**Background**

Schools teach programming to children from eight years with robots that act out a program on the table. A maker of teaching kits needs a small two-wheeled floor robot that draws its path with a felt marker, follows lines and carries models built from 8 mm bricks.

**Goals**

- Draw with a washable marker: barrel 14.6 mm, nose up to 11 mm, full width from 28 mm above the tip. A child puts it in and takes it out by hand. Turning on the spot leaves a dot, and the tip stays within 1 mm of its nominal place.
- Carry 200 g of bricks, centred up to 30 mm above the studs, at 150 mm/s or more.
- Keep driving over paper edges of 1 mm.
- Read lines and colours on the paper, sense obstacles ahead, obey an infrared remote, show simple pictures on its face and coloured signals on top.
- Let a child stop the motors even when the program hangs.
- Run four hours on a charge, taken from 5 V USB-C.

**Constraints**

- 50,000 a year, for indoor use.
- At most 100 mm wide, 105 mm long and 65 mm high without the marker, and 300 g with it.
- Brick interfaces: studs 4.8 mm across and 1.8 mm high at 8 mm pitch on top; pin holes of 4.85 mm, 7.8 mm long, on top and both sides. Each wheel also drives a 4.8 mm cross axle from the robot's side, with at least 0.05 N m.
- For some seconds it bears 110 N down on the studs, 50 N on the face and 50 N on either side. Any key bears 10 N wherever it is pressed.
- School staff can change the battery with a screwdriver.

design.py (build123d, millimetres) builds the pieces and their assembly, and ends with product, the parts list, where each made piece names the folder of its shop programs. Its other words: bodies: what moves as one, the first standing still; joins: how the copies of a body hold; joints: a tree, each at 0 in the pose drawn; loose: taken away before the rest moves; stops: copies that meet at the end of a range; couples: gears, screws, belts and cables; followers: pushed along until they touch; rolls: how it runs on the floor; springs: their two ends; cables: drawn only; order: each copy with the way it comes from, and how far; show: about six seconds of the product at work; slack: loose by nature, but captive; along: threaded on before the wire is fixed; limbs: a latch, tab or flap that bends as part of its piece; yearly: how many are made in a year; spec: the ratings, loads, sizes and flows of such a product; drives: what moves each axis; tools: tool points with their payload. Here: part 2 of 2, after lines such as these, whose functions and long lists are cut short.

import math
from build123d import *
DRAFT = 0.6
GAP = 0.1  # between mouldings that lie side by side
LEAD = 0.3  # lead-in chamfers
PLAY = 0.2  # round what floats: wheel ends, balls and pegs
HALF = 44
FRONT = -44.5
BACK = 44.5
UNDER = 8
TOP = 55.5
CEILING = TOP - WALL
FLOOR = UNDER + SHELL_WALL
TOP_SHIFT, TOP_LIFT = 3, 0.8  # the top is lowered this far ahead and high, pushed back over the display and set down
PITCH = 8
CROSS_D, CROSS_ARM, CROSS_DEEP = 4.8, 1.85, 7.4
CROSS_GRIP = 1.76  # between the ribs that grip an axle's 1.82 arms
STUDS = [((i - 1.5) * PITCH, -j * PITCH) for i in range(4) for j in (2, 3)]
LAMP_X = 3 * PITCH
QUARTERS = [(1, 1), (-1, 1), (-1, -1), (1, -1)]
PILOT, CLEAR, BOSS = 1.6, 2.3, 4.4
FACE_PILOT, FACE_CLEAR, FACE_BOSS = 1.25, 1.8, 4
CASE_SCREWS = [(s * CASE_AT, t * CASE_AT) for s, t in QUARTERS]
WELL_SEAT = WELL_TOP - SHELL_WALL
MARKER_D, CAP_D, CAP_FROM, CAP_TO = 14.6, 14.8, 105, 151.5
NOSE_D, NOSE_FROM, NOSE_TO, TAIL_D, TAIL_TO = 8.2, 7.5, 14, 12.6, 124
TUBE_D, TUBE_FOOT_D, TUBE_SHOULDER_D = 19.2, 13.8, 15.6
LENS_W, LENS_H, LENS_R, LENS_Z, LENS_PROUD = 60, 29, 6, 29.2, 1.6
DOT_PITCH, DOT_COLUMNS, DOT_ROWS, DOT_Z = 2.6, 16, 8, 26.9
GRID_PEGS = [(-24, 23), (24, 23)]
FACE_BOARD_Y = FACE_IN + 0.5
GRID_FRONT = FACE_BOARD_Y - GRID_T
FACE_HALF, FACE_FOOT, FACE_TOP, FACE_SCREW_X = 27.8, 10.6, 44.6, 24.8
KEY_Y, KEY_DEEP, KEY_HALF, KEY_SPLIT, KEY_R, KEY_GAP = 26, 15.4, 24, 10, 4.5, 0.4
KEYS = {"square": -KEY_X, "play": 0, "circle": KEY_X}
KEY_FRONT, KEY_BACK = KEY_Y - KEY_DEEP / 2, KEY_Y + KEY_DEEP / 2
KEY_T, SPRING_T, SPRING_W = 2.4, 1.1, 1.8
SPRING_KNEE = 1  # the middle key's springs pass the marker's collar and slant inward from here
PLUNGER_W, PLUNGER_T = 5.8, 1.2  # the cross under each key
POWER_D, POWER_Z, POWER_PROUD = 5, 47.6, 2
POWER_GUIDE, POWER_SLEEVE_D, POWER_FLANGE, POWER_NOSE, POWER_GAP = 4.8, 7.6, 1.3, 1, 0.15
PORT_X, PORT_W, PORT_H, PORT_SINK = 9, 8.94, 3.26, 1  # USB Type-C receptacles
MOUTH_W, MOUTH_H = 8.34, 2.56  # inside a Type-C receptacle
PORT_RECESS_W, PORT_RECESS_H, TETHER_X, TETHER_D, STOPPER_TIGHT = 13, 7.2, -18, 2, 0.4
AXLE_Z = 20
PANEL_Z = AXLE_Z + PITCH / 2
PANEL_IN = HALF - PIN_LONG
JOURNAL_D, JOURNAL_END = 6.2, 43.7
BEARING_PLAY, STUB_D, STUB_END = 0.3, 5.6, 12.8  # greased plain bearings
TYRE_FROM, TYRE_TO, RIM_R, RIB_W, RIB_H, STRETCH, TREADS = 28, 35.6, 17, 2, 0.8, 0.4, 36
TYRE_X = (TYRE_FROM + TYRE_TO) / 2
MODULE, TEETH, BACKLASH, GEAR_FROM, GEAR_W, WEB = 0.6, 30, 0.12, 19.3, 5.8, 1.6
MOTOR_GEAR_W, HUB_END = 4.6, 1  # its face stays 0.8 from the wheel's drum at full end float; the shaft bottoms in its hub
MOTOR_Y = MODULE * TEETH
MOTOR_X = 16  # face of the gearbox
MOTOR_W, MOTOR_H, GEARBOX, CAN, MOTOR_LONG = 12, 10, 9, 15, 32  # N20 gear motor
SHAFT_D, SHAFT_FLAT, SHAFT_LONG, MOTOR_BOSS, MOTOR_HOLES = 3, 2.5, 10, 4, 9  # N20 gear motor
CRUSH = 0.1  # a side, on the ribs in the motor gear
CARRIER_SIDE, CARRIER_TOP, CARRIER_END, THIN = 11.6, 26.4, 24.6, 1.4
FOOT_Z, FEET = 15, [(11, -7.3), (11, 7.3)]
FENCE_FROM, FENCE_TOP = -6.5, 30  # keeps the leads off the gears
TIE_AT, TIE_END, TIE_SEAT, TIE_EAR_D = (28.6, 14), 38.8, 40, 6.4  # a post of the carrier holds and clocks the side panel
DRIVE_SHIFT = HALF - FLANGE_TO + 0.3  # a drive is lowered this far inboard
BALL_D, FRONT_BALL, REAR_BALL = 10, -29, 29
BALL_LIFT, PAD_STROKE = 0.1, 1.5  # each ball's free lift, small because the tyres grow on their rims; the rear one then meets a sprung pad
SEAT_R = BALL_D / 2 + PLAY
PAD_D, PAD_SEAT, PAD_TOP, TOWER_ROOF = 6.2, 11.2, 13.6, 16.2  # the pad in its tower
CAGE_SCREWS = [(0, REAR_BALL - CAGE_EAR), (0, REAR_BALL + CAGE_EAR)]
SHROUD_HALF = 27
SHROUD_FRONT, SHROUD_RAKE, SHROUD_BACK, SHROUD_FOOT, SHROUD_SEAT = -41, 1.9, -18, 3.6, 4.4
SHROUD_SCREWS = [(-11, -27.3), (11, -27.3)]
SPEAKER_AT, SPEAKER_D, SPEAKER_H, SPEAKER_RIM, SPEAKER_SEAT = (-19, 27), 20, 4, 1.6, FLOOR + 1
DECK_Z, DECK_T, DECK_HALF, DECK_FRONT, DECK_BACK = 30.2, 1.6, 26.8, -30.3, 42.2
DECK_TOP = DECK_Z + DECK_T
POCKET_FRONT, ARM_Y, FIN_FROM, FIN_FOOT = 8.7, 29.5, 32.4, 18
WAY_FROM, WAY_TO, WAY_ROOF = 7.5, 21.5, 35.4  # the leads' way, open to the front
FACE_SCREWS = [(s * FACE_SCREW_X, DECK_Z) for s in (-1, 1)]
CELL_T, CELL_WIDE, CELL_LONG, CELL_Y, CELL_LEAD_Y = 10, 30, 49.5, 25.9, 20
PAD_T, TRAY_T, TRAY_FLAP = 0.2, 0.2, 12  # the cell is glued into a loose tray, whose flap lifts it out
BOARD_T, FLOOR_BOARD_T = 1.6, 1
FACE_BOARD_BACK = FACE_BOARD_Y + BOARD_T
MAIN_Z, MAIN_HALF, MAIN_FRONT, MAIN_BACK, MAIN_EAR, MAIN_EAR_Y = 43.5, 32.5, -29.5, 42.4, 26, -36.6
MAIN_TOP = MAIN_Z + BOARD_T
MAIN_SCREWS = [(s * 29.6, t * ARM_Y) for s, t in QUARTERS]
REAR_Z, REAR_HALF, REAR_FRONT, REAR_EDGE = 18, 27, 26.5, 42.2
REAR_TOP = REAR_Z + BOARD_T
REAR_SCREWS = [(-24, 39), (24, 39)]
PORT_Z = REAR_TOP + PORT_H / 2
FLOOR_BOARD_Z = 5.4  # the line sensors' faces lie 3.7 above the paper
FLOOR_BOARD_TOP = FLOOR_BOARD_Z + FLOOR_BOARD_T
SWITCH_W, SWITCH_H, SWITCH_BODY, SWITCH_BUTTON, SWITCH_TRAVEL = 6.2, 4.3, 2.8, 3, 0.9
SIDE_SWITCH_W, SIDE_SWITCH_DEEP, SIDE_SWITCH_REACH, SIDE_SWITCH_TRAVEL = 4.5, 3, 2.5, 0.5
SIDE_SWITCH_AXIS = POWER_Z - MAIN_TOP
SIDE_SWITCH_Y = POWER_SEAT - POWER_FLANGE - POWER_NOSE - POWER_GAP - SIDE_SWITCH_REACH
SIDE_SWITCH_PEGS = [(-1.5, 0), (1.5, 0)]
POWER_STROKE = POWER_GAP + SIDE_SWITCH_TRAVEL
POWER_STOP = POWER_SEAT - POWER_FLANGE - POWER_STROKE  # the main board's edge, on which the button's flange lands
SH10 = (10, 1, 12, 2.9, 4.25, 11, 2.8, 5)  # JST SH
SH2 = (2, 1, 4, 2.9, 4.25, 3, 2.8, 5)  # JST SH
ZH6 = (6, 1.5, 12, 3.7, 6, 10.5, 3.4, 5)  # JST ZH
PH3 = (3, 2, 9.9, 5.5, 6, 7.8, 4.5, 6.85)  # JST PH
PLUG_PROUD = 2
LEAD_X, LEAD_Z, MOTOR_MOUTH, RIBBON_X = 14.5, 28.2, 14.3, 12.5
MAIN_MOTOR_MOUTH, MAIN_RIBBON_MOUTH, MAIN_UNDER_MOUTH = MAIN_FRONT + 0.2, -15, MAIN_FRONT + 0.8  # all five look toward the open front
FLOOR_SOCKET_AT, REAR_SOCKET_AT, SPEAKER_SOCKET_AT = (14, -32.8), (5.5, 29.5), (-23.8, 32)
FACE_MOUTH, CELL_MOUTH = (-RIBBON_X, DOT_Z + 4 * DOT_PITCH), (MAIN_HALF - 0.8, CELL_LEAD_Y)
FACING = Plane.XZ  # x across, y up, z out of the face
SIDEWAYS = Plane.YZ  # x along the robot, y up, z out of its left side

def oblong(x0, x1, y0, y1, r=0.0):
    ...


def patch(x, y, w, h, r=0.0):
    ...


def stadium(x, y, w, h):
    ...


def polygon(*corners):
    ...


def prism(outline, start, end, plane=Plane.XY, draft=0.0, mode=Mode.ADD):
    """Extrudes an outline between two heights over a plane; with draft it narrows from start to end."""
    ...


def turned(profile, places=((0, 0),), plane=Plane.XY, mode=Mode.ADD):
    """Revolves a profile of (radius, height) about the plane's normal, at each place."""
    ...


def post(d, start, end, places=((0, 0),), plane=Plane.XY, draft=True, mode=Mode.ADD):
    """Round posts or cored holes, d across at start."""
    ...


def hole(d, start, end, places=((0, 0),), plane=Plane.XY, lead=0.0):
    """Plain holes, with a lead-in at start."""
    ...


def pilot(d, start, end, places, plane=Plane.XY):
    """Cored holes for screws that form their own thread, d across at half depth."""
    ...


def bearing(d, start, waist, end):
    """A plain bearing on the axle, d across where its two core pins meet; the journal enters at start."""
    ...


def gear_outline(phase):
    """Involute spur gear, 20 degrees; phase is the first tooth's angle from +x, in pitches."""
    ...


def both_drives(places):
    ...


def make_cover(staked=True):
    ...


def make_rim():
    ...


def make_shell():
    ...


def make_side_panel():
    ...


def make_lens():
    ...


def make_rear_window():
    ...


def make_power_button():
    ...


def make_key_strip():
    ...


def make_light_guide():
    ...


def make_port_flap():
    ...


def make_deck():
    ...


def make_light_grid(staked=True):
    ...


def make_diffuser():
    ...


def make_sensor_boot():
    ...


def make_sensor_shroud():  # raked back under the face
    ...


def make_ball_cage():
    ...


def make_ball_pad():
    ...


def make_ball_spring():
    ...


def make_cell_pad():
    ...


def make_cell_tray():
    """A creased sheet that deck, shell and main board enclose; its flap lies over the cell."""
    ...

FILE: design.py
# ---------------------------------------------------------------- one drive; the other is the same, turned about the marker
def make_drive_carrier():
    plate, far, motor, axle = MOTOR_X + WEB, MOTOR_Y + CARRIER_SIDE, (MOTOR_Y, AXLE_Z), [(0, AXLE_Z)]
    with BuildPart() as carrier:
        prism(oblong(-CARRIER_SIDE, far, FLOOR, CARRIER_TOP), MOTOR_X, plate, SIDEWAYS)
        prism(oblong(FENCE_FROM, far, CARRIER_TOP, FENCE_TOP), MOTOR_X, plate, SIDEWAYS)
        for y in (THIN / 2 - CARRIER_SIDE, far - THIN / 2):  # guards at both ends of the gears
            prism(oblong(y - THIN / 2, y + THIN / 2, FLOOR, CARRIER_TOP), plate, CARRIER_END, SIDEWAYS, DRAFT)
        # sleeve round the open gearbox
        prism(patch(*motor, MOTOR_W + 2.8, MOTOR_H + 2.8, 1), MOTOR_X, MOTOR_X - GEARBOX, SIDEWAYS, DRAFT)
        prism(patch(*motor, MOTOR_W + 0.4, MOTOR_H + 0.4), MOTOR_X - GEARBOX, MOTOR_X, SIDEWAYS, DRAFT, Mode.SUBTRACT)
        hole(MOTOR_BOSS + 0.2, MOTOR_X, plate, [motor], SIDEWAYS, LEAD)
        hole(1.8, MOTOR_X, plate, [(MOTOR_Y + s * MOTOR_HOLES / 2, AXLE_Z) for s in (-1, 1)], SIDEWAYS)
        # post for the side panel
        post(BOSS, MOTOR_X, plate, [TIE_AT], SIDEWAYS, draft=False)
        post(BOSS, plate, TIE_END, [TIE_AT], SIDEWAYS)
        pilot(PILOT, TIE_END, TIE_END - 6, [TIE_AT], SIDEWAYS)
        post(2.4, MOTOR_X, TIE_END - 6, [TIE_AT], SIDEWAYS, mode=Mode.SUBTRACT)
        # foot and inner wheel bearing
        prism(oblong(FEET[0][1] - 2.8, MOTOR_Y - MOTOR_W / 2 - 0.8, FOOT_Z, FOOT_Z + WEB), MOTOR_X, FEET[0][0] - 2.8, SIDEWAYS, DRAFT)
        post(BOSS, FOOT_Z, FOOT_Z + WEB, FEET, draft=False)
        hole(CLEAR, FOOT_Z, FOOT_Z + WEB, FEET)
        post(STUB_D + 3.2, MOTOR_X, STUB_END + PLAY, axle, SIDEWAYS)
        post(STUB_D + 3.2, plate, GEAR_FROM - PLAY, axle, SIDEWAYS)
        bearing(STUB_D + BEARING_PLAY, GEAR_FROM - PLAY, MOTOR_X + WEB / 2, STUB_END)
    return carrier.part


def rim_rib():
    """The notched rib that snaps into the tyre's groove and drives it."""
    with BuildPart() as rib:
        post(2 * (RIM_R + RIB_H), TYRE_X - RIB_W / 2, TYRE_X + RIB_W / 2, draft=False)
        with Locations((0, 0, TYRE_X)), PolarLocations(RIM_R + 1, 6):
            Box(2, 3, RIB_W, mode=Mode.SUBTRACT)
        hole(2 * RIM_R - 1, TYRE_FROM, TYRE_TO)
    return rib.part


def make_wheel():
    """Stub, gear, drum, web, rim and axle socket in one; only the socket shows."""
    stub, journal, drum, shoulder = STUB_D / 2, JOURNAL_D / 2, MODULE * (TEETH / 2 + 1) + 0.1, PANEL_IN - PLAY
    gear_to, web_from, web_to, rim_in = GEAR_FROM + GEAR_W, TYRE_X - WEB / 2, TYRE_X + WEB / 2, RIM_R - WEB
    with BuildPart() as wheel:
        prism(gear_outline(0), GEAR_FROM, gear_to)
        turned([(0, gear_to), (drum, gear_to), (drum + 0.1, web_from), (rim_in, web_from), (rim_in + 0.1, TYRE_FROM), (RIM_R, TYRE_FROM), (RIM_R, TYRE_TO), (rim_in + 0.1, TYRE_TO), (rim_in, web_to), (0, web_to)])
        add(rim_rib())
        turned([(0, GEAR_FROM + WEB), (6.6, GEAR_FROM + WEB), (6.7, gear_to + 0.5), (drum - WEB, gear_to + 2.2), (drum - WEB + 0.1, web_to), (0, web_to)], mode=Mode.SUBTRACT)
        turned([(0, STUB_END), (stub - 0.4, STUB_END), (stub, STUB_END + 0.4), (stub, GEAR_FROM + WEB), (4.2, GEAR_FROM + WEB), (4, shoulder), (journal, shoulder),
                (journal, JOURNAL_END - 0.15), (journal - 0.15, JOURNAL_END), (0, JOURNAL_END)])
        post(3.2, STUB_END, JOURNAL_END - CROSS_DEEP - WEB, mode=Mode.SUBTRACT)
        hole(3, web_from, web_to, [(spot.position.X, spot.position.Y) for spot in PolarLocations((drum + rim_in) / 2, 6, 30).local_locations])
        with BuildSketch(Plane.XY.offset(JOURNAL_END)):  # Technic cross-axle socket
            Rectangle(CROSS_D, CROSS_ARM)
            Rectangle(CROSS_ARM, CROSS_D)
            Circle(CROSS_D / 2, mode=Mode.INTERSECT)
            with GridLocations(CROSS_D - 1.4, CROSS_GRIP + 0.6, 2, 2):  # ribs that grip the axle
                Circle(0.3, mode=Mode.SUBTRACT)
        extrude(amount=-CROSS_DEEP, mode=Mode.SUBTRACT)
        turned([(0, JOURNAL_END), (CROSS_D / 2 - 0.3, JOURNAL_END), (1.2, JOURNAL_END - 0.6), (0, JOURNAL_END - 0.6)], mode=Mode.SUBTRACT)
    return wheel.part


def make_tyre():
    with BuildPart() as tyre:
        post(2 * AXLE_Z, TYRE_FROM, TYRE_TO, draft=False)
        fillet(tyre.edges().filter_by(GeomType.CIRCLE), 1.2)
        hole(2 * (RIM_R - STRETCH), TYRE_FROM, TYRE_TO)  # as moulded; the rim stretches it
        add(rim_rib(), mode=Mode.SUBTRACT)
        for z, start in ((TYRE_FROM, 180 / TREADS), (TYRE_TO, 180 / TREADS)):  # sipes in both shoulders; the crown runs smooth
            with Locations((0, 0, z)), PolarLocations(AXLE_Z, TREADS, start):
                Box(1, 0.9, 5, mode=Mode.SUBTRACT)
    return tyre.part


def make_motor_gear():
    start, end, hub = GEAR_FROM + PLAY - MOTOR_X, GEAR_FROM + PLAY + MOTOR_GEAR_W - MOTOR_X, 6.4
    middle, bore, flat, rib = (start + end) / 2, SHAFT_D - 0.02, SHAFT_FLAT - SHAFT_D / 2, 0.3
    with BuildPart() as gear:
        prism(gear_outline(0.5), start, end)
        hole(13.2, start, middle - WEB / 2)
        hole(13.2, end, middle + WEB / 2)
        post(hub, middle, start, draft=False)
        post(hub, middle, SHAFT_LONG + HUB_END)
        with BuildSketch(Plane.XY.offset(start)):  # D bore for the 3 mm shaft; the flat carries the torque
            Circle(bore / 2)
            with Locations((0, flat)):
                Rectangle(SHAFT_D, SHAFT_D, align=(Align.CENTER, Align.MIN), mode=Mode.SUBTRACT)
            with Locations((-0.6, flat + rib - CRUSH), (0.6, flat + rib - CRUSH)):  # crush ribs take up the bore's scatter
                Circle(rib, mode=Mode.SUBTRACT)
            with PolarLocations(SHAFT_D / 2 + rib - CRUSH, 2, 210, 240):
                Circle(rib, mode=Mode.SUBTRACT)
        extrude(amount=SHAFT_LONG - start, mode=Mode.SUBTRACT)
        turned([(0, start), (bore / 2 + LEAD, start), (0.9, start + 0.9), (0, start + 0.9)], mode=Mode.SUBTRACT)
    return gear.part


# ---------------------------------------------------------------- circuit boards, bare
def board(outline, thickness, holes, d=2.2):
    with BuildPart() as plate:
        prism(outline, 0, thickness)
        hole(d, 0, thickness, holes)
    return plate.part


def make_main_board():
    with BuildSketch() as outline:
        add(oblong(-MAIN_HALF, MAIN_HALF, MAIN_EAR_Y, MAIN_BACK))
        add(oblong(-MAIN_EAR, MAIN_EAR, FRONT, MAIN_FRONT), mode=Mode.SUBTRACT)
        add(oblong(-POWER_SLEEVE_D / 2 - 0.7, POWER_SLEEVE_D / 2 + 0.7, POWER_STOP, BACK), mode=Mode.SUBTRACT)  # takes the power button
        fillet(outline.vertices(), 0.6)
        Circle(TUBE_D / 2 + 0.2, mode=Mode.SUBTRACT)
        with Locations(*[(x, SIDE_SWITCH_Y + y) for x, y in SIDE_SWITCH_PEGS]):
            Circle(0.45, mode=Mode.SUBTRACT)
    return board(outline.sketch, BOARD_T, MAIN_SCREWS)


def make_face_board():
    return board(oblong(-FACE_HALF, FACE_HALF, FACE_FOOT, FACE_TOP, 1), BOARD_T, FACE_SCREWS + GRID_PEGS, FACE_CLEAR)


def make_floor_board():
    inset = THIN + 0.2
    with BuildSketch() as outline:
        add(oblong(inset - SHROUD_HALF, SHROUD_HALF - inset, SHROUD_FRONT + inset, SHROUD_BACK - inset, 1))
        with Locations((0, FRONT_BALL)):
            Circle(SEAT_R + 0.3, mode=Mode.SUBTRACT)
    return board(outline.sketch, FLOOR_BOARD_T, SHROUD_SCREWS)


def make_rear_board():
    guard = TIE_AT[0] + BOSS / 2 + 0.4
    with BuildSketch() as outline:
        add(polygon((-REAR_HALF, REAR_EDGE), (-REAR_HALF, REAR_FRONT), (12.8, REAR_FRONT), (12.8, guard), (REAR_HALF, guard), (REAR_HALF, REAR_EDGE)))
        fillet(outline.vertices(), 0.6)
    return board(outline.sketch, BOARD_T, REAR_SCREWS)


# ---------------------------------------------------------------- bought parts
def make_gear_motor():
    """N20 motor, 100:1 open gearbox, Hall encoder with a tab for its ZH socket; the gearbox's face lies on z = 0."""
    end, across, under = -GEARBOX - CAN, -MOTOR_X - LEAD_X, LEAD_Z - AXLE_Z - ZH6[3] / 2
    with BuildPart() as motor:
        prism(patch(0, 0, MOTOR_W, MOTOR_H), -1.5, 0)
        prism(patch(0, 0, MOTOR_W, MOTOR_H), -GEARBOX, 1 - GEARBOX)
        post(2, -0.5, 0.5 - GEARBOX, [(s * (MOTOR_W / 2 - 1.1), -s * (MOTOR_H / 2 - 1.1)) for s in (-1, 1)], draft=False)
        post(5.8, 0.8 - GEARBOX, 4 - GEARBOX, [(-1.8, -1.8)], draft=False)  # a middle gear
        post(MOTOR_BOSS, 0, 0.8, draft=False)
        hole(SHAFT_D + 0.06, -2, 2)
        hole(1.6, -2, 0, [(-MOTOR_HOLES / 2, 0), (MOTOR_HOLES / 2, 0)])
        with BuildSketch(Plane.XY.offset(-GEARBOX)):
            Circle(MOTOR_W / 2)
            Rectangle(MOTOR_W, MOTOR_H, mode=Mode.INTERSECT)
        extrude(amount=-CAN)
        post(5, end, end - 1, draft=False)
        for x in (-4, 4):  # terminals
            prism(patch(x, 0, 0.4, 1.8), end, end - 2.5)
        prism(oblong(-MOTOR_W / 2, MOTOR_W / 2, -MOTOR_H / 2, under - 0.5), end - 2, end - 3)  # encoder board
        post(1, end, -MOTOR_LONG, draft=False)
        post(7.6, 3 - MOTOR_LONG, -MOTOR_LONG, draft=False)  # magnet
        prism(oblong(MOTOR_MOUTH - MOTOR_Y, 3.5, under - 1, under), across - ZH6[2] / 2, across + ZH6[2] / 2)  # tab for the socket
    return motor.part


def make_motor_shaft():
    with BuildPart() as shaft:
        post(SHAFT_D, -4.5, SHAFT_LONG, draft=False)
        prism(oblong(-SHAFT_D, SHAFT_D, SHAFT_FLAT - SHAFT_D / 2, SHAFT_D), 1, SHAFT_LONG, mode=Mode.SUBTRACT)
        post(7, -4.5, -1.7, draft=False)  # last gear
    return shaft.part


def make_ball():
    with BuildPart() as ball:
        Sphere(BALL_D / 2)
    return ball.part


def make_cell():
    with BuildPart() as cell:
        prism(oblong(4.5 - CELL_LONG / 2, CELL_LONG / 2, -CELL_WIDE / 2, CELL_WIDE / 2), 0, CELL_T)
        fillet(cell.edges().filter_by(Axis.X), 2.4)
        fillet(cell.faces().sort_by(Axis.X)[-1].edges(), 1)
    return cell.part


def make_cell_protection():
    with BuildPart() as protection:
        prism(patch(0, CELL_T / 2, CELL_WIDE - 1.5, 4, 0.5), -CELL_LONG / 2, 4.5 - CELL_LONG / 2, SIDEWAYS)
    return protection.part


def make_speaker():
    """Rim on z = 0, sound toward -z, solder pads toward +y."""
    r = SPEAKER_D / 2
    with BuildPart() as speaker:
        turned([(r - SPEAKER_RIM, 0), (r, 0), (r, 1), (8.1, 1), (7.7, 2.5), (5, 2.5), (5, SPEAKER_H - 0.4), (4.6, SPEAKER_H), (0, SPEAKER_H), (0, 0.5), (2, 0.7), (3.6, 1.4), (6.2, 0.5), (r - SPEAKER_RIM, 0.5)])
        prism(patch(0, 6.3, 3.8, 1.7), 2.5, 3.1)
    return speaker.part


def make_marker():
    nose, barrel = NOSE_D / 2, MARKER_D / 2
    with BuildPart() as marker:
        turned([(0, NOSE_FROM), (nose - 0.6, NOSE_FROM), (nose, NOSE_FROM + 0.6), (nose, NOSE_TO), (5.5, 25), (barrel, 28), (barrel, CAP_FROM), (TAIL_D / 2, CAP_FROM), (TAIL_D / 2, TAIL_TO), (0, TAIL_TO)])
    return marker.part


def make_marker_nib():
    with BuildPart() as nib:
        turned([(0, 0), (0.5, 0), (2.8, 5.5), (2.8, NOSE_FROM), (0, NOSE_FROM)])
    return nib.part


def make_marker_cap():
    r = CAP_D / 2
    with BuildPart() as cap:
        turned([(TAIL_D / 2, CAP_FROM), (r, CAP_FROM), (r - 0.1, CAP_TO - 0.3), (r - 0.4, CAP_TO), (r - 0.9, CAP_TO), (r - 1.2, CAP_TO - 9), (0, CAP_TO - 9), (0, CAP_TO - 10.2), (TAIL_D / 2, CAP_TO - 10.2)])
    return cap.part


def make_key_switch():
    with BuildPart() as body:
        prism(patch(0, 0, SWITCH_W, SWITCH_W), 0, SWITCH_BODY)
        for s, t in QUARTERS:
            prism(patch(s * 3.1, t * 2, 0.8, 0.7), 0, 0.9)
        hole(SWITCH_BUTTON + 0.2, SWITCH_BODY, SWITCH_BODY - 0.8 - SWITCH_TRAVEL)
    return body.part


def make_key_switch_button():
    with BuildPart() as button:
        post(SWITCH_BUTTON, SWITCH_BODY - 0.8, SWITCH_H, draft=False)
        chamfer(button.edges().group_by(Axis.Z)[-1], 0.15)
    return button.part


def make_power_switch():
    half, front = SIDE_SWITCH_W / 2, SIDE_SWITCH_DEEP / 2
    with BuildPart() as body:
        prism(oblong(-half, half, -front, front), 0, SIDE_SWITCH_AXIS + half)
        post(0.8, 0, -0.7, SIDE_SWITCH_PEGS, draft=False)
        hole(2.1, -front, SIDE_SWITCH_TRAVEL - 0.6, [(0, SIDE_SWITCH_AXIS)], FACING)
    return body.part


def make_power_switch_button():
    with BuildPart() as button:
        post(2, -SIDE_SWITCH_REACH, -0.6, [(0, SIDE_SWITCH_AXIS)], FACING, draft=False)
    return button.part


def make_usb_port():
    """USB Type-C receptacle; its mouth lies on z = 0 and looks toward +z."""
    with BuildPart() as port:
        prism(patch(0, 0, PORT_W, PORT_H, 1.5), -7.3, 0)
        prism(stadium(0, 0, MOUTH_W, MOUTH_H), -6.2, 0, mode=Mode.SUBTRACT)
        prism(patch(0, 0, 6.69, 0.7), -6.2, -1.2)
    return port.part


def plug_nose(kind, play=0.0):
    """The keyed section that plug and socket share."""
    pitch, wide, thick = kind[1], kind[5] - 0.8, kind[6] - 1.1
    with BuildSketch() as nose:
        Rectangle(wide + play, thick + play)
        with Locations((0, thick / 2)):
            Rectangle(pitch + play, 0.6 + play)
    return nose.sketch


def socket(kind):
    """The mouth lies on z = 0 and looks toward +z."""
    with BuildPart() as housing:
        prism(patch(0, 0, *kind[2:4]), -kind[4], 0)
        prism(plug_nose(kind), PLUG_PROUD - kind[7], 0, mode=Mode.SUBTRACT)
    return housing.part


def plug(kind):
    wide, thick, long = kind[5:]
    with BuildPart() as housing:
        prism(plug_nose(kind, 0.02), PLUG_PROUD - long, 0)
        prism(patch(0, 0, wide, thick), 0, PLUG_PROUD)
    return housing.part


def make_ribbon_socket():
    return socket(SH10)


def make_ribbon_plug():
    return plug(SH10)


def make_motor_socket():
    return socket(ZH6)


def make_motor_plug():
    return plug(ZH6)


def make_cell_socket():
    return socket(PH3)


def make_cell_plug():
    return plug(PH3)


def make_speaker_socket():
    return socket(SH2)


def make_speaker_plug():
    return plug(SH2)


def pan_screw(d, long, head, high, tip):
    """Cross-recessed pan head screw; the head bears on z = 0."""
    with BuildPart() as screw:
        turned([(0, -long), (d * 0.1 if tip else d * 0.38, -long), (d / 2, (tip or 0.2) - long), (d / 2, 0), (head / 2, 0), (head / 2, high * 0.55), (head / 3, high), (0, high)])
        for w, h in ((head / 2, d / 5), (d / 5, head / 2)):
            prism(patch(0, 0, w, h), high * 0.4, high, mode=Mode.SUBTRACT)
    return screw.part


def make_case_screw():
    return pan_screw(2.2, 9.5, 4.2, 1.8, 1.76)


def make_screw():
    return pan_screw(2, 6, 3.8, 1.66, 1.6)


def make_shroud_screw():
    return pan_screw(2, 8, 3.8, 1.66, 1.6)


def make_face_screw():
    return pan_screw(1.6, 5, 3, 1.33, 1.28)


def make_motor_screw():
    return pan_screw(1.6, 3, 3.2, 1.3, 0)


# ---------------------------------------------------------------- where things stand
def looking(at, way, across=(1, 0, 0)):
    return Plane(at, x_dir=across, z_dir=way).location


UP, DOWN, AHEAD, BEHIND, LEFT, RIGHT = (0, 0, 1), (0, 0, -1), (0, -1, 0), (0, 1, 0), (1, 0, 0), (-1, 0, 0)
DRIVES = [Rot(0, 0, 0), Rot(0, 0, 180)]  # left, right
AT_AXLE = looking((0, 0, AXLE_Z), LEFT, BEHIND)
AT_MOTOR = looking((MOTOR_X, MOTOR_Y, AXLE_Z), LEFT, BEHIND)
RIBBON_PORT_Z, MOTOR_PORT_Z, CELL_PORT_Z = (MAIN_TOP + kind[3] / 2 for kind in (SH10, ZH6, PH3))
UNDER_PORT_Z, FACE_PORT_Y = MAIN_Z - SH10[3] / 2, FACE_BOARD_BACK + SH10[3] / 2
RIBBON_MOUTHS = [
    looking((LEAD_X, MAIN_UNDER_MOUTH, UNDER_PORT_Z), AHEAD, RIGHT),  # main board, to the rear board
    looking((RIBBON_X, MAIN_RIBBON_MOUTH, RIBBON_PORT_Z), AHEAD),  # main board, to the floor board
    looking((-RIBBON_X, MAIN_RIBBON_MOUTH, RIBBON_PORT_Z), AHEAD),  # main board, to the face board
    looking((*REAR_SOCKET_AT, REAR_TOP + SH10[4]), UP, RIGHT),
    looking((*FLOOR_SOCKET_AT, FLOOR_BOARD_TOP + SH10[4]), UP),
    looking((FACE_MOUTH[0], FACE_PORT_Y, FACE_MOUTH[1]), UP),
]
MOTOR_MOUTHS = [turn * looking((-LEAD_X, MOTOR_MOUTH, LEAD_Z), AHEAD) for turn in DRIVES] + [looking((s * LEAD_X, MAIN_MOTOR_MOUTH, MOTOR_PORT_Z), AHEAD) for s in (-1, 1)]
AT_CELL_SOCKET = looking((*CELL_MOUTH, CELL_PORT_Z), LEFT, BEHIND)
AT_SPEAKER_SOCKET = looking((*SPEAKER_SOCKET_AT, REAR_TOP + SH2[4]), UP, BEHIND)
AT_CELL = Pos(0, CELL_Y, DECK_TOP + TRAY_T + PAD_T) * Rot(0, 0, 180)

if __name__ == "__main__":
    panel, carrier, wheel, tyre, gear = make_side_panel(), make_drive_carrier(), make_wheel(), make_tyre(), make_motor_gear()
    motor, shaft, ball, guide, port = make_gear_motor(), make_motor_shaft(), make_ball(), make_light_guide(), make_usb_port()
    switch, switch_button = make_key_switch(), make_key_switch_button()
    ribbon_socket, ribbon_plug, motor_socket, motor_plug = make_ribbon_socket(), make_ribbon_plug(), make_motor_socket(), make_motor_plug()
    case_screw, screw, shroud_screw, motor_screw = make_case_screw(), make_screw(), make_shroud_screw(), make_motor_screw()
    face_screw = make_face_screw()
    assembly = Compound(children=[
        Location() * make_shell(),  # Shell-1
        Location() * make_rim(),  # Rim-1
        Location() * make_cover(),  # Cover-1
        Location() * make_lens(),  # Lens-1
        Location() * make_key_strip(),  # Key strip-1
        Location() * make_rear_window(),  # Rear window-1
        Location() * make_power_button(),  # Power button-1
        Location() * make_port_flap(),  # Port flap-1
        *[Pos(s * LAMP_X, 0, 0) * guide for s in (1, -1)],  # Light guide
        Location() * make_deck(),  # Deck-1
        *[turn * panel for turn in DRIVES],  # Side panel
        *[turn * carrier for turn in DRIVES],  # Drive carrier
        *[turn * AT_AXLE * wheel for turn in DRIVES],  # Wheel
        *[turn * AT_AXLE * tyre for turn in DRIVES],  # Tyre
        *[turn * AT_MOTOR * motor for turn in DRIVES],  # Gear motor
        *[turn * AT_MOTOR * shaft for turn in DRIVES],  # Motor shaft
        *[turn * AT_MOTOR * gear for turn in DRIVES],  # Motor gear
        *[turn * AT_MOTOR * Pos(s * MOTOR_HOLES / 2, 0, WEB) * motor_screw for turn in DRIVES for s in (-1, 1)],  # Motor screw
        Location() * make_sensor_shroud(),  # Sensor shroud-1
        Location() * make_ball_cage(),  # Ball cage-1
        *[Pos(0, y, BALL_D / 2) * ball for y in (FRONT_BALL, REAR_BALL)],  # Ball
        Pos(0, REAR_BALL, 0) * make_ball_pad(),  # Ball pad-1
        Pos(0, REAR_BALL, PAD_SEAT) * make_ball_spring(),  # Ball spring-1
        Location() * make_light_grid(),  # Light grid-1
        looking((0, GRID_FRONT, DOT_Z), AHEAD) * make_diffuser(),  # Diffuser-1
        Location() * make_sensor_boot(),  # Sensor boot-1
        Pos(0, 0, MAIN_Z) * make_main_board(),  # Main board-1

        looking((0, FACE_BOARD_BACK, 0), AHEAD) * make_face_board(),  # Face board-1
        Pos(0, 0, FLOOR_BOARD_Z) * make_floor_board(),  # Floor board-1
        Pos(0, 0, REAR_Z) * make_rear_board(),  # Rear board-1
        Pos(-2, CELL_Y, DECK_TOP + TRAY_T) * make_cell_pad(),  # Cell pad-1
        Location() * make_cell_tray(),  # Cell tray-1
        AT_CELL * make_cell(),  # Cell-1
        AT_CELL * make_cell_protection(),  # Cell protection-1
        Pos(*SPEAKER_AT, SPEAKER_SEAT) * make_speaker(),  # Speaker-1
        *[Pos(x, KEY_Y, MAIN_TOP) * switch for x in KEYS.values()],  # Key switch
        *[Pos(x, KEY_Y, MAIN_TOP) * switch_button for x in KEYS.values()],  # Key switch button
        Pos(0, SIDE_SWITCH_Y, MAIN_TOP) * make_power_switch(),  # Power switch-1
        Pos(0, SIDE_SWITCH_Y, MAIN_TOP) * make_power_switch_button(),  # Power switch button-1
        *[looking((s * PORT_X, BACK - PORT_SINK, PORT_Z), BEHIND) * port for s in (1, -1)],  # USB port
        *[mouth * ribbon_socket for mouth in RIBBON_MOUTHS],  # Ribbon socket
        *[mouth * ribbon_plug for mouth in RIBBON_MOUTHS],  # Ribbon plug
        *[mouth * motor_socket for mouth in MOTOR_MOUTHS],  # Motor socket
        *[mouth * motor_plug for mouth in MOTOR_MOUTHS],  # Motor plug
        AT_CELL_SOCKET * make_cell_socket(),  # Cell socket-1
        AT_CELL_SOCKET * make_cell_plug(),  # Cell plug-1
        AT_SPEAKER_SOCKET * make_speaker_socket(),  # Speaker socket-1
        AT_SPEAKER_SOCKET * make_speaker_plug(),  # Speaker plug-1
        *[looking((x, y, WELL_SEAT), DOWN) * case_screw for x, y in CASE_SCREWS],  # Case screw
        *[looking((x, y, SHROUD_SEAT), DOWN) * shroud_screw for x, y in SHROUD_SCREWS],  # Shroud screw
        *[Pos(x, y, FOOT_Z + WEB) * screw for x, y in both_drives(FEET)],  # Screw
        *[Pos(x, y, REAR_TOP) * screw for x, y in REAR_SCREWS],  # Screw
        *[looking((x, y, UNDER - WEB), DOWN) * screw for x, y in CAGE_SCREWS],  # Screw
        *[Pos(x, y, MAIN_TOP) * screw for x, y in MAIN_SCREWS],  # Screw
        *[turn * looking((TIE_SEAT, *TIE_AT), LEFT, BEHIND) * screw for turn in DRIVES],  # Screw
        *[looking((x, FACE_BOARD_Y, z), AHEAD) * face_screw for x, z in FACE_SCREWS],  # Face screw
        Location() * make_marker(),  # Marker-1
        Location() * make_marker_nib(),  # Marker nib-1
        Location() * make_marker_cap(),  # Marker cap-1
    ])


# ---------------------------------------------------------------- the product
def made(folder, material, finish, **more):
    return {"folder": folder, "material": material, "finish": finish, **more}


def bought(name, material, finish, grams, **more):
    return {"bought": name, "material": material, "finish": finish, "grams": grams, **more}


def copies(name, *numbers):
    return [f"{name}-{n}" for n in numbers]


def lead(kind, d, colours, across, *stations):
    """The wires of one lead, in a row along across. A station is the lead's middle, its heading and its lay: FLAT, BUNCHED in two layers, ON_EDGE or turned OVER."""
    ways, pitch = kind[:2]

    def place(k, at, way, lay=FLAT):
        n, close = k - (ways - 1) / 2, d + GAP
        row, layer = {FLAT: (n * pitch, 0), BUNCHED: ((k // 2 - (ways / 2 - 1) / 2) * close, (k % 2 - 0.5) * close), ON_EDGE: (0, n * close), OVER: (-n * pitch, 0)}[lay]
        return ["chassis", list(Vector(at) + Vector(across) * row + Vector(across).cross(Vector(way)) * layer), list(way)]

    return [{"d": d, "finish": colours[k % len(colours)] + " pvc", "through": [place(k, *station) for station in stations]} for k in range(ways)]


def plug_end(mouth):
    return tuple((mouth * Pos(0, 0, PLUG_PROUD)).position)


def riser(x, y, low, high):
    """A lead that runs ahead at one height, rises at y and turns back at another."""
    return ((x, y + BEND, low), AHEAD), ((x, y, low + BEND), UP), ((x, y, high - BEND), UP), ((x, y + BEND, high), BEHIND)


def over_motor_socket(x, y, mouth):
    """A ribbon that rises at y and passes over a motor's socket to its own."""
    return ((x, y, OVER_Z - BEND), UP), ((x, y + BEND, OVER_Z), BEHIND), ((x, MAIN_MOTOR_MOUTH + ZH6[4], OVER_Z), BEHIND), (plug_end(mouth), BEHIND)


ORANGE, WHITE, BLACK, SMOKED, MILKY = "#ff7712 plastic", "#f5f5f7 plastic", "#18181a plastic", "#0b1020 plastic", "#e6e6e2 plastic"
MOTOR_NAME = "micro metal gear motor N20, 6 V, 100:1, 155 rpm, 0.069 N m, Hall encoder"
CELL_NAME = "lithium polymer pouch cell 103048, 3.7 V, 1500 mAh, with protection board and thermistor"
MARKER_NAME = "washable broad-line felt marker, 14.6 mm"
KEY_SWITCH_NAME = "tactile switch 6.2 x 6.2 x 4.3, silicone button with overtravel, surface mount, 3 N"
POWER_SWITCH_NAME = "tactile switch 4.5 x 4.5, side push, silicone button, pegged bracket, surface mount, 3 N"
RIBBON, MOTOR_WIRES = ["red"] + ["grey"] * 9, ["red", "black", "yellow", "green", "blue", "white"]
FLAT, BUNCHED, ON_EDGE, OVER = range(4)
BEND, LANE_X = 2.6, 12.8  # the leads pass between marker tube and fence
REAR_RISE_Y, MOTOR_RISE_Y, FLOOR_RISE_Y = -33.6, -35, -36.4
FOLD_Y, FOLD_Z, WAY_Z, OVER_Z = PLUG_PROUD - MOTOR_MOUTH, LEAD_Z + 2 * BEND, WAY_ROOF - 0.7, MAIN_TOP + ZH6[3] + 0.8
TWIST_Y, TWIST_Z = -24.4, 31.7  # the middle of the half twist in the front motor's lead
CELL_LEAD_Z, CELL_LOOP_X = DECK_TOP + TRAY_T + PAD_T + CELL_T / 2, CELL_MOUTH[0] + PLUG_PROUD
CELL_BEND = (CELL_PORT_Z - CELL_LEAD_Z) / 2
SPEAKER_PADS = (SPEAKER_AT[0] - 1, SPEAKER_AT[1] + 6.3, SPEAKER_SEAT + 3.4)
SPEAKER_X, SPEAKER_Y, SPEAKER_Z = plug_end(AT_SPEAKER_SOCKET)
KEY_ROOT_Y = (SPRING_KNEE + KEY_FRONT) / 2
KEY_SWING = round(math.degrees((SWITCH_TRAVEL + GAP) / (KEY_Y + PLUNGER_W / 2 - KEY_ROOT_Y)), 1)
FLAP_ROOT = TETHER_X + TETHER_D
KEY_SPANS = {"square": (-KEY_HALF - 2, -KEY_SPLIT), "play": (-KEY_SPLIT, KEY_SPLIT), "circle": (KEY_SPLIT, KEY_HALF + 2)}
SIDES = [(1, "left", 1), (2, "right", -1)]


def drive_steps(n, s):
    out, back = [s, 0, 0], [-s, 0, 0]
    return [
        {"group": f"wheel {n}", "steps": [{"put": [f"Wheel-{n}"]}, {"put": [f"Tyre-{n}"], "from": out, "travel": 20}]},
        {"group": f"motor {n}", "steps": [{"put": [f"Gear motor-{n}", f"Motor shaft-{n}"]}, {"put": [f"Motor socket-{n}"], "from": UP, "travel": 8}]},
        {"group": f"drive {n}", "steps": [
            {"put": [f"Drive carrier-{n}"]},
            {"put": [f"@motor {n}"], "from": back, "travel": 22},
            {"put": copies("Motor screw", 2 * n - 1, 2 * n), "from": out, "travel": 12},
            {"put": [f"Motor gear-{n}"], "from": out, "travel": 10},
            {"put": [f"@wheel {n}"], "from": out, "travel": 16},
            {"put": [f"Side panel-{n}"], "from": out, "travel": 10},
            {"put": [f"Screw-{12 + n}"], "from": out, "travel": 10}]},
        {"put": [f"@drive {n}"], "path": [[-s * DRIVE_SHIFT, 0, 0], [0, 0, 52]]},
        {"put": copies("Screw", 2 * n - 1, 2 * n), "from": UP, "travel": 42},
    ]


product = {
    "name": "Cube drawing and coding robot",
    "yearly": 50000,
    "pieces": {
        "Shell": made("shell", "ABS", WHITE),
        "Rim": made("rim", "ABS", WHITE),
        "Cover": made("cover", "ABS", ORANGE, set=True),
        "Lens": made("lens", "PC", SMOKED),
        "Key strip": made("key_strip", "ABS", ORANGE),
        "Rear window": made("rear_window", "PC", "#24262c plastic"),
        "Power button": made("power_button", "PC", MILKY),
        "Port flap": made("port_flap", "silicone", "white rubber"),
        "Light guide": made("light_guide", "PC", MILKY),
        "Deck": made("deck", "ABS", WHITE),
        "Side panel": made("side_panel", "ABS", "#c3c5cd plastic"),
        "Drive carrier": made("drive_carrier", "PC-ABS", "dark grey plastic"),
        "Wheel": made("wheel", "acetal (POM)", "#f4500f plastic"),
        "Tyre": made("tyre", "silicone", "#8d9096 rubber"),
        "Motor gear": made("motor_gear", "PA6", "#eee8d8 plastic"),
        "Sensor shroud": made("sensor_shroud", "acetal (POM)", BLACK),
        "Ball cage": made("ball_cage", "acetal (POM)", BLACK),
        "Ball pad": made("ball_pad", "acetal (POM)", BLACK),
        "Ball spring": made("ball_spring", "stainless steel 304", "stainless steel"),
        "Light grid": made("light_grid", "ABS", BLACK, set=True),
        "Diffuser": made("diffuser", "PET", MILKY),
        "Sensor boot": made("sensor_boot", "silicone", "black rubber"),
        "Cell pad": made("cell_pad", "foam", "black foam"),
        "Cell tray": made("cell_tray", "PET", WHITE),
        "Main board": made("main_board", "FR4", "green"),
        "Face board": made("face_board", "FR4", "green"),
        "Floor board": made("floor_board", "FR4", "green"),
        "Rear board": made("rear_board", "FR4", "green"),
        "Gear motor": bought(MOTOR_NAME, "steel", "zinc steel", 16.5, threads=[
            {"male": False, "d": 1.6, "pitch": 0.35, "from": [s * MOTOR_HOLES / 2, 0, 0], "to": [s * MOTOR_HOLES / 2, 0, -1.5]} for s in (-1, 1)]),
        "Motor shaft": bought(MOTOR_NAME, "steel", "steel", 1.5),
        "Ball": {"bought": "BALL 10"},
        "Cell": bought(CELL_NAME, "foil pouch, lithium polymer", "silver foil", 29),
        "Cell protection": bought(CELL_NAME, "circuit board under polyimide tape", "yellow tape", 0.9),
        "Speaker": bought("mylar speaker 20 mm, 8 ohm, 0.5 W", "zinc steel", "zinc steel", 2.5),
        "Key switch": bought(KEY_SWITCH_NAME, "PA6", "black plastic", 0.25),
        "Key switch button": bought(KEY_SWITCH_NAME, "silicone", "grey plastic", 0.03),
        "Power switch": bought(POWER_SWITCH_NAME, "PA6", "black plastic", 0.08),
        "Power switch button": bought(POWER_SWITCH_NAME, "silicone", "grey plastic", 0.01),
        "USB port": bought("USB Type-C receptacle, 16 contacts, 5 V 3 A", "stainless steel", "stainless steel", 0.8),
        "Ribbon socket": bought("JST SH socket, 10 ways, 1 A", "PA6", MILKY, 0.25),  # four with side entry and two with top entry
        "Ribbon plug": bought("JST SH plug, 10 ways, 1 A", "PBT", WHITE, 0.15),
        "Motor socket": bought("JST ZH socket, 6 ways, 1 A", "PA6", MILKY, 0.3),
        "Motor plug": bought("JST ZH plug, 6 ways, 1 A", "PA6", WHITE, 0.2),
        "Cell socket": bought("JST PH socket, 3 ways, 2 A", "PA6", MILKY, 0.3),
        "Cell plug": bought("JST PH plug, 3 ways, 2 A", "PA6", WHITE, 0.2),
        "Speaker socket": bought("JST SH socket, 2 ways, 1 A", "PA6", MILKY, 0.08),
        "Speaker plug": bought("JST SH plug, 2 ways, 1 A", "PBT", WHITE, 0.05),
        "Case screw": {"bought": "TAPPING 2.2x9.5"},
        "Shroud screw": {"bought": "TAPPING 2x8"},
        "Screw": {"bought": "TAPPING 2x6"},
        "Face screw": {"bought": "TAPPING 1.6x5"},
        "Motor screw": {"bought": "ISO7045 M1.6x3"},  # with a nylon locking patch; the gearbox lets it enter 1.5 at most
        "Marker": bought(MARKER_NAME, "PP", WHITE, 8),
        "Marker nib": bought(MARKER_NAME, "porous polyethylene", "#d8202e plastic", 0.2),
        "Marker cap": bought(MARKER_NAME, "PP", "#ee6256 plastic", 2.5),
    },
    "bodies": {
        "chassis": ["Shell-1"],
        **{f"{side} wheel": [f"Wheel-{n}", f"Tyre-{n}"] for n, side, s in SIDES},
        **{f"{side} motor": [f"Motor shaft-{n}", f"Motor gear-{n}"] for n, side, s in SIDES},
        "front ball": ["Ball-1"],
        "rear ball": ["Ball-2"],
        "ball pad": ["Ball pad-1"],
        "marker": ["Marker-1", "Marker nib-1", "Marker cap-1"],
        **{f"{key} switch": [f"Key switch button-{n}"] for n, key in enumerate(KEYS, 1)},
        "power button": ["Power button-1"],
        "power switch": ["Power switch button-1"],
    },
    "joins": [
        ["Lens-1", "Cover-1", "glue"], ["Cover-1", "Key strip-1", "stake"], ["Port flap-1", "Shell-1", "snap"], ["Speaker-1", "Shell-1", "glue"],
        ["Light grid-1", "Face board-1", "stake"], ["Diffuser-1", "Light grid-1", "glue"], ["Cell pad-1", "Cell tray-1", "glue"], ["Cell-1", "Cell pad-1", "glue"],
        ["Cell protection-1", "Cell-1", "solder"],  # as sold: on the cell's tabs, under tape
        *[[f"Light guide-{n}", "Cover-1", "glue"] for n in (1, 2)],
        *[[f"Tyre-{n}", f"Wheel-{n}", "snap"] for n in (1, 2)],  # stretched over the rim's rib
        *[[f"Motor gear-{n}", f"Motor shaft-{n}", "press"] for n in (1, 2)],
        *[[f"Motor socket-{n}", f"Gear motor-{n}", "solder"] for n in (1, 2)],  # as sold: on the encoder's board
        *[[part, "Main board-1", "solder"] for part in copies("Key switch", 1, 2, 3) + copies("Ribbon socket", 1, 2, 3) + copies("Motor socket", 3, 4) + ["Cell socket-1", "Power switch-1"]],
        *[[part, "Rear board-1", "solder"] for part in ["USB port-1", "USB port-2", "Ribbon socket-4", "Speaker socket-1"]],
        ["Ribbon socket-5", "Floor board-1", "solder"], ["Ribbon socket-6", "Face board-1", "solder"],
        # the plugs hold by their contacts and a detent, and pull out by hand
        *[[f"{kind} plug-{n}", f"{kind} socket-{n}", "press"] for kind, count in (("Ribbon", 6), ("Motor", 4), ("Cell", 1), ("Speaker", 1)) for n in range(1, count + 1)],
    ],
    "joints": [
        *[{"name": f"{side} wheel", "type": "hinge", "on": "chassis", "moves": f"{side} wheel", "at": [s * TYRE_X, 0, AXLE_Z], "axis": LEFT} for n, side, s in SIDES],
        *[{"name": f"{side} motor", "type": "hinge", "on": "chassis", "moves": f"{side} motor", "at": [s * MOTOR_X, s * MOTOR_Y, AXLE_Z], "axis": LEFT} for n, side, s in SIDES],
        {"name": "ball pad", "type": "slide", "on": "chassis", "moves": "ball pad", "at": [0, REAR_BALL, PAD_SEAT], "axis": UP, "range": [0, PAD_STROKE]},
        *[{"name": name, "type": "ball", "on": on, "moves": name, "at": [0, y, BALL_D / 2], "axis": LEFT, "slack": True} for name, on, y in (("front ball", "chassis", FRONT_BALL), ("rear ball", "ball pad", REAR_BALL))],
        {"name": "marker", "type": "slide", "on": "chassis", "moves": "marker", "at": [0, 0, TOP], "axis": UP, "range": [0, 60], "loose": True},
        *[{"name": f"{key} switch", "type": "slide", "on": "chassis", "moves": f"{key} switch", "at": [x, KEY_Y, MAIN_TOP + SWITCH_H], "axis": DOWN, "range": [0, SWITCH_TRAVEL]} for key, x in KEYS.items()],
        {"name": "power button", "type": "slide", "on": "chassis", "moves": "power button", "at": [0, BACK, POWER_Z], "axis": AHEAD, "range": [0, POWER_STROKE]},
        {"name": "power switch", "type": "slide", "on": "chassis", "moves": "power switch", "at": [0, SIDE_SWITCH_Y, POWER_Z], "axis": AHEAD, "range": [0, SIDE_SWITCH_TRAVEL]},
    ],
    "stops": [{"joint": "power button", "at": POWER_STROKE, "between": ["Power button-1", "Main board-1"]},
              *[{"joint": "ball pad", "at": at, "between": ["Ball pad-1", stop]} for at, stop in ((0, "Ball cage-1"), (PAD_STROKE, "Shell-1"))]],
    "springs": [{"copy": "Ball spring-1", "from": ["chassis", [0, REAR_BALL, TOWER_ROOF]], "to": ["ball pad", [0, REAR_BALL, PAD_SEAT]]}],
    "limbs": [{"name": "port flap", "of": "Port flap-1", "box": [[FLAP_ROOT, BACK - 3, PORT_Z - 5], [0, BACK + 1, PORT_Z + 5]], "at": [FLAP_ROOT, BACK, PORT_Z], "axis": UP, "range": [0, 100]}] +
             [{"name": f"{key} key", "of": "Key strip-1", "box": [[x0, KEY_ROOT_Y, MAIN_TOP], [x1, KEY_Y + KEY_DEEP, TOP + 1]], "at": [KEYS[key], KEY_ROOT_Y, CEILING - SPRING_T / 2], "axis": RIGHT, "range": [0, KEY_SWING]}
              for key, (x0, x1) in KEY_SPANS.items()],
    "couples": [{"follows": f"{side} motor", "drive": f"{side} wheel", "ratio": -1, "between": [f"Motor gear-{n}", f"Wheel-{n}"]} for n, side, s in SIDES],
    "followers": [*[{"joint": f"{key} switch", "between": [f"Key switch button-{n}", f"{key} key"], "toward": -1} for n, key in enumerate(KEYS, 1)],
                  {"joint": "power switch", "between": ["Power switch button-1", "Power button-1"], "toward": -1}],
    # the peak is what the bridge's current limit lets the motor give; the tyres slip well before
    "drives": [{"joint": f"{side} wheel", "by": [f"Gear motor-{n}", f"Motor shaft-{n}"], "rated": 0.065, "peak": 0.09, "speed": 540, "brake": False} for n, side, s in SIDES],
    "tools": [{"on": "Cover-1", "at": [0, 0, TOP], "payload_kg": 0.2}],
    "rolls": {"along": AHEAD, "wheels": [["left wheel", "Tyre-1"], ["right wheel", "Tyre-2"]]},
    # Rails
    #   VBUS  5 V, 2 A at most, from the charging port: fuse and clamp on the rear board, then two wires of the rear ribbon. It feeds the charger (0.6 A, with
    #         two lamps at the power button) and, through a diode, the robot; a transistor then takes the load off the cell, so that the charge ends.
    #   VBAT  3.7 V, 2 A at most, from the protected cell: cell lead, then a 2 A resettable fuse on the main board.
    #   VSYS  VBUS or VBAT behind the power switch: converters, amplifier and, by a 0.5 A resettable fuse, the expansion port.
    #         Each press on the power button turns it on or off through a toggle chip, whatever the controller does; a reset leaves it on.
    #   +6V   0.5 A from a step-up converter, to the dual bridge, which limits each side to 0.22 A. A clamp diode takes what the motors generate when pushed.
    #         The square key clears a flip-flop that turns converter and bridge off; they stay off until the controller arms it anew.
    #   +5V   0.6 A from a second step-up converter: matrix driver, RGB lamps, their level shifters and the face board's own regulator.
    #   +3V3  0.6 A from the regulator: controller, encoders, rear infrared and floor sensors.
    # Loads and inputs
    #   Each motor (0.17 A rated) and its Hall encoder: one side of the bridge and two counter inputs, by its six-wire lead.
    #   Matrix, range sensor, light sensors, digital microphone, front infrared: face ribbon. Line and colour sensors and their lamp: floor ribbon.
    #   Speaker (0.5 W): rear ribbon, amplifier on the rear board, speaker lead. Keys, lamps and rear infrared lie on the main board.
    #   USB pair of the charging port and serial pair of the expansion port: a TVS array right behind each port, then the rear ribbon.
    # Every lead joins pin 1 to pin 1; its red wire lies on pin 1. Both motors: 1 motor, 2 ground, 3 and 4 Hall signals, 5 +3V3, 6 motor.
    "cables": [
        # the rear motor, forward under the deck; the front motor, which faces the other way, folded forward over its own socket and given half a twist
        *lead(ZH6, 0.8, MOTOR_WIRES, LEFT, (plug_end(MOTOR_MOUTHS[0]), AHEAD), ((-LANE_X, -FENCE_FROM - 0.5, LEAD_Z), AHEAD, BUNCHED), ((-LANE_X, DECK_FRONT + 6, LEAD_Z), AHEAD, BUNCHED),
              *riser(-RIBBON_X + 1, MOTOR_RISE_Y, LEAD_Z, MOTOR_PORT_Z)[:2], *riser(-LEAD_X, MOTOR_RISE_Y, LEAD_Z, MOTOR_PORT_Z)[2:], (plug_end(MOTOR_MOUTHS[2]), BEHIND)),
        *lead(ZH6, 0.8, MOTOR_WIRES, LEFT, (plug_end(MOTOR_MOUTHS[1]), BEHIND, OVER), ((LEAD_X, FOLD_Y + BEND, LEAD_Z + BEND), UP, OVER), ((LEAD_X, FOLD_Y, FOLD_Z), AHEAD, OVER),
              ((LEAD_X, TWIST_Y, TWIST_Z), AHEAD, ON_EDGE), *riser(LEAD_X, MOTOR_RISE_Y, TWIST_Z, MOTOR_PORT_Z), (plug_end(MOTOR_MOUTHS[3]), BEHIND)),
        # rear, floor and face ribbons
        *lead(SH10, 0.7, RIBBON[::-1], LEFT, (plug_end(RIBBON_MOUTHS[3]), UP), ((REAR_SOCKET_AT[0], REAR_SOCKET_AT[1] - BEND, LEAD_Z + PLAY), AHEAD), ((LANE_X, POCKET_FRONT, LEAD_Z), AHEAD, BUNCHED),
              ((LANE_X, -4, WAY_Z), AHEAD, BUNCHED), ((LEAD_X, FOLD_Y, WAY_Z), AHEAD), *riser(LEAD_X, REAR_RISE_Y, WAY_Z, UNDER_PORT_Z), (plug_end(RIBBON_MOUTHS[0]), BEHIND)),
        *lead(SH10, 0.7, RIBBON, LEFT, (plug_end(RIBBON_MOUTHS[4]), UP), ((RIBBON_X, FLOOR_RISE_Y, DECK_Z), UP), *over_motor_socket(RIBBON_X, FLOOR_RISE_Y, RIBBON_MOUTHS[1])),
        *lead(SH10, 0.7, RIBBON, LEFT, (plug_end(RIBBON_MOUTHS[5]), UP), *over_motor_socket(-RIBBON_X, FACE_PORT_Y, RIBBON_MOUTHS[2])),
        *lead(PH3, 1.1, ["red", "white", "black"], BEHIND, ((CELL_LONG / 2, CELL_LEAD_Y, CELL_LEAD_Z), LEFT), ((CELL_LOOP_X, CELL_LEAD_Y, CELL_LEAD_Z), LEFT),
              ((CELL_LOOP_X + CELL_BEND, CELL_LEAD_Y, CELL_LEAD_Z + CELL_BEND), UP), (plug_end(AT_CELL_SOCKET), RIGHT)),
        *lead(SH2, 0.6, ["red", "black"], BEHIND, (SPEAKER_PADS, RIGHT), ((SPEAKER_X - BEND, SPEAKER_Y, SPEAKER_PADS[2]), RIGHT), ((SPEAKER_X - 2 * BEND, SPEAKER_Y, SPEAKER_PADS[2] + BEND), UP),
              ((SPEAKER_X - 2 * BEND, SPEAKER_Y, SPEAKER_Z), UP), ((SPEAKER_X - BEND, SPEAKER_Y, SPEAKER_Z + BEND), LEFT), (plug_end(AT_SPEAKER_SOCKET), DOWN)),
    ],
    "order": [
        {"put": ["Shell-1"]},
        {"put": ["Speaker-1"], "from": UP, "travel": 45},
        {"group": "rear board", "steps": [{"put": ["Rear board-1"]}, {"put": ["USB port-1", "USB port-2", "Ribbon socket-4", "Speaker socket-1"], "from": UP, "travel": 8}]},
        {"put": ["@rear board"], "path": [[0, -1.4, 0], [0, 0, 40]]},
        {"put": copies("Screw", 5, 6) + ["Speaker plug-1"], "from": UP, "travel": 40},
        {"put": ["Port flap-1"], "from": BEHIND, "travel": 8},
        *drive_steps(1, 1), *drive_steps(2, -1),
        {"group": "floor board", "steps": [{"put": ["Floor board-1"]}, {"put": ["Ribbon socket-5"], "from": UP, "travel": 8}]},
        {"put": ["@floor board"], "from": DOWN, "travel": 10},
        {"put": ["Ball spring-1"], "from": DOWN, "travel": 18},
        {"put": ["Ball pad-1"], "from": DOWN, "travel": 15},
        {"put": ["Ball-1", "Ball-2"], "from": DOWN, "travel": 12},
        {"put": ["Sensor shroud-1", "Ball cage-1"], "from": DOWN, "travel": 12},
        {"put": copies("Shroud screw", 1, 2) + copies("Screw", 7, 8), "from": DOWN, "travel": 16},
        # the four lower leads are plugged and laid out through the open front; deck, cell and main board come down over them
        {"put": copies("Ribbon plug", 4, 5), "from": UP, "travel": 42},
        {"put": ["Motor plug-1"], "path": [[0, -4.5, 0], [0, 0, 28]]},
        {"put": ["Motor plug-2"], "path": [[0, 4.5, 0], [0, 0, 28]]},
        {"put": ["Deck-1"], "from": UP, "travel": 45},
        {"group": "cell", "steps": [
            {"put": ["Cell-1", "Cell protection-1"]},
            {"put": ["Cell pad-1"], "from": DOWN, "travel": 10},
            {"put": ["Cell tray-1"], "path": [[0, 0, -0.3], [-55, 0, 0]]}]},
        {"put": ["@cell"], "from": UP, "travel": 20},
        {"group": "main board", "steps": [
            {"put": ["Main board-1"]},
            {"put": ["Ribbon socket-1"], "from": DOWN, "travel": 8},
            {"put": copies("Ribbon socket", 2, 3) + copies("Motor socket", 3, 4) + ["Cell socket-1"], "from": UP, "travel": 8},
            *[{"put": [f"Key switch-{n}", f"Key switch button-{n}"], "from": UP, "travel": 8} for n in (1, 2, 3)],
            {"put": ["Power switch-1", "Power switch button-1"], "from": UP, "travel": 8}]},
        {"put": ["@main board"], "from": UP, "travel": 12},
        {"put": copies("Screw", 9, 10, 11, 12), "from": UP, "travel": 12},
        {"put": ["Ribbon plug-1"] + copies("Motor plug", 3, 4), "from": AHEAD, "travel": 15},
        {"put": ["Ribbon plug-2"], "path": [[0, -4, 0], [0, 0, 10]]},
        # the face is screwed to the deck and plugged in the open, so no lead goes to the top
        {"group": "face", "steps": [
            {"put": ["Face board-1"]},
            {"put": ["Ribbon socket-6"], "from": BEHIND, "travel": 8},
            {"put": ["Light grid-1"], "from": AHEAD, "travel": 8},
            {"put": ["Diffuser-1", "Sensor boot-1"], "from": AHEAD, "travel": 8},
            {"put": ["Ribbon plug-6"], "from": UP, "travel": 10}]},
        {"put": ["@face"], "from": AHEAD, "travel": 12},
        {"put": copies("Face screw", 1, 2), "from": AHEAD, "travel": 10},
        {"put": ["Ribbon plug-3"], "path": [[0, -4, 0], [0, 0, 10]]},
        {"put": ["Cell plug-1"], "path": [[5.2, 0, 0], [0, 0, 10]]},
        {"group": "rear window", "steps": [{"put": ["Rear window-1"]}, {"put": ["Power button-1"], "from": AHEAD, "travel": 10}]},
        {"put": ["@rear window"], "from": UP, "travel": 12},
        {"group": "top", "steps": [
            {"put": ["Rim-1"]},
            {"put": ["Cover-1"], "from": UP, "travel": 50},
            {"put": ["Lens-1"], "from": AHEAD, "travel": 6},
            {"put": ["Key strip-1", "Light guide-1", "Light guide-2"], "from": DOWN, "travel": 50}]},
        {"put": ["@top"], "path": [[0, 0, TOP_LIFT], [0, -TOP_SHIFT, 0], [0, 0, 50]]},
        {"put": copies("Case screw", 1, 2, 3, 4), "from": DOWN, "travel": 52},
        {"put": ["Marker-1", "Marker nib-1", "Marker cap-1"], "from": UP, "travel": 60},
    ],
    "show": [
        {"move": {"marker": 40}, "seconds": 0.6},
        {"move": {"marker": 0}, "seconds": 0.6},
        {"move": {"play key": KEY_SWING}, "seconds": 0.3},
        {"move": {"play key": 0}, "light": True, "seconds": 0.3},
        {"move": {"roll": 130}, "seconds": 1.4},
        {"move": {"roll": -40}, "seconds": 1.6},
        {"move": {"roll": 0}, "seconds": 0.6},
        {"move": {"square key": KEY_SWING}, "seconds": 0.3},
        {"move": {"square key": 0}, "seconds": 0.3},
    ],
    "spec": {
        "grams": 270,
        "size": [88, 92.6, None], "volts": 3.7, "watts": 1.3, "run_hours": 4,
        "loads": [  # for some seconds each: a child leans on the studs, pushes at the face, and presses brick pins home
            {"on": "Cover-1", "newtons": 110, "way": DOWN, "at": [0, STUDS[0][1], TOP]},
            {"on": "Lens-1", "newtons": 50, "way": BEHIND, "at": [0, FRONT - LENS_PROUD, LENS_Z]},
            {"on": "Side panel-1", "newtons": 50, "way": RIGHT, "at": [HALF, PITCH / 2, PANEL_Z]}],
    },
}
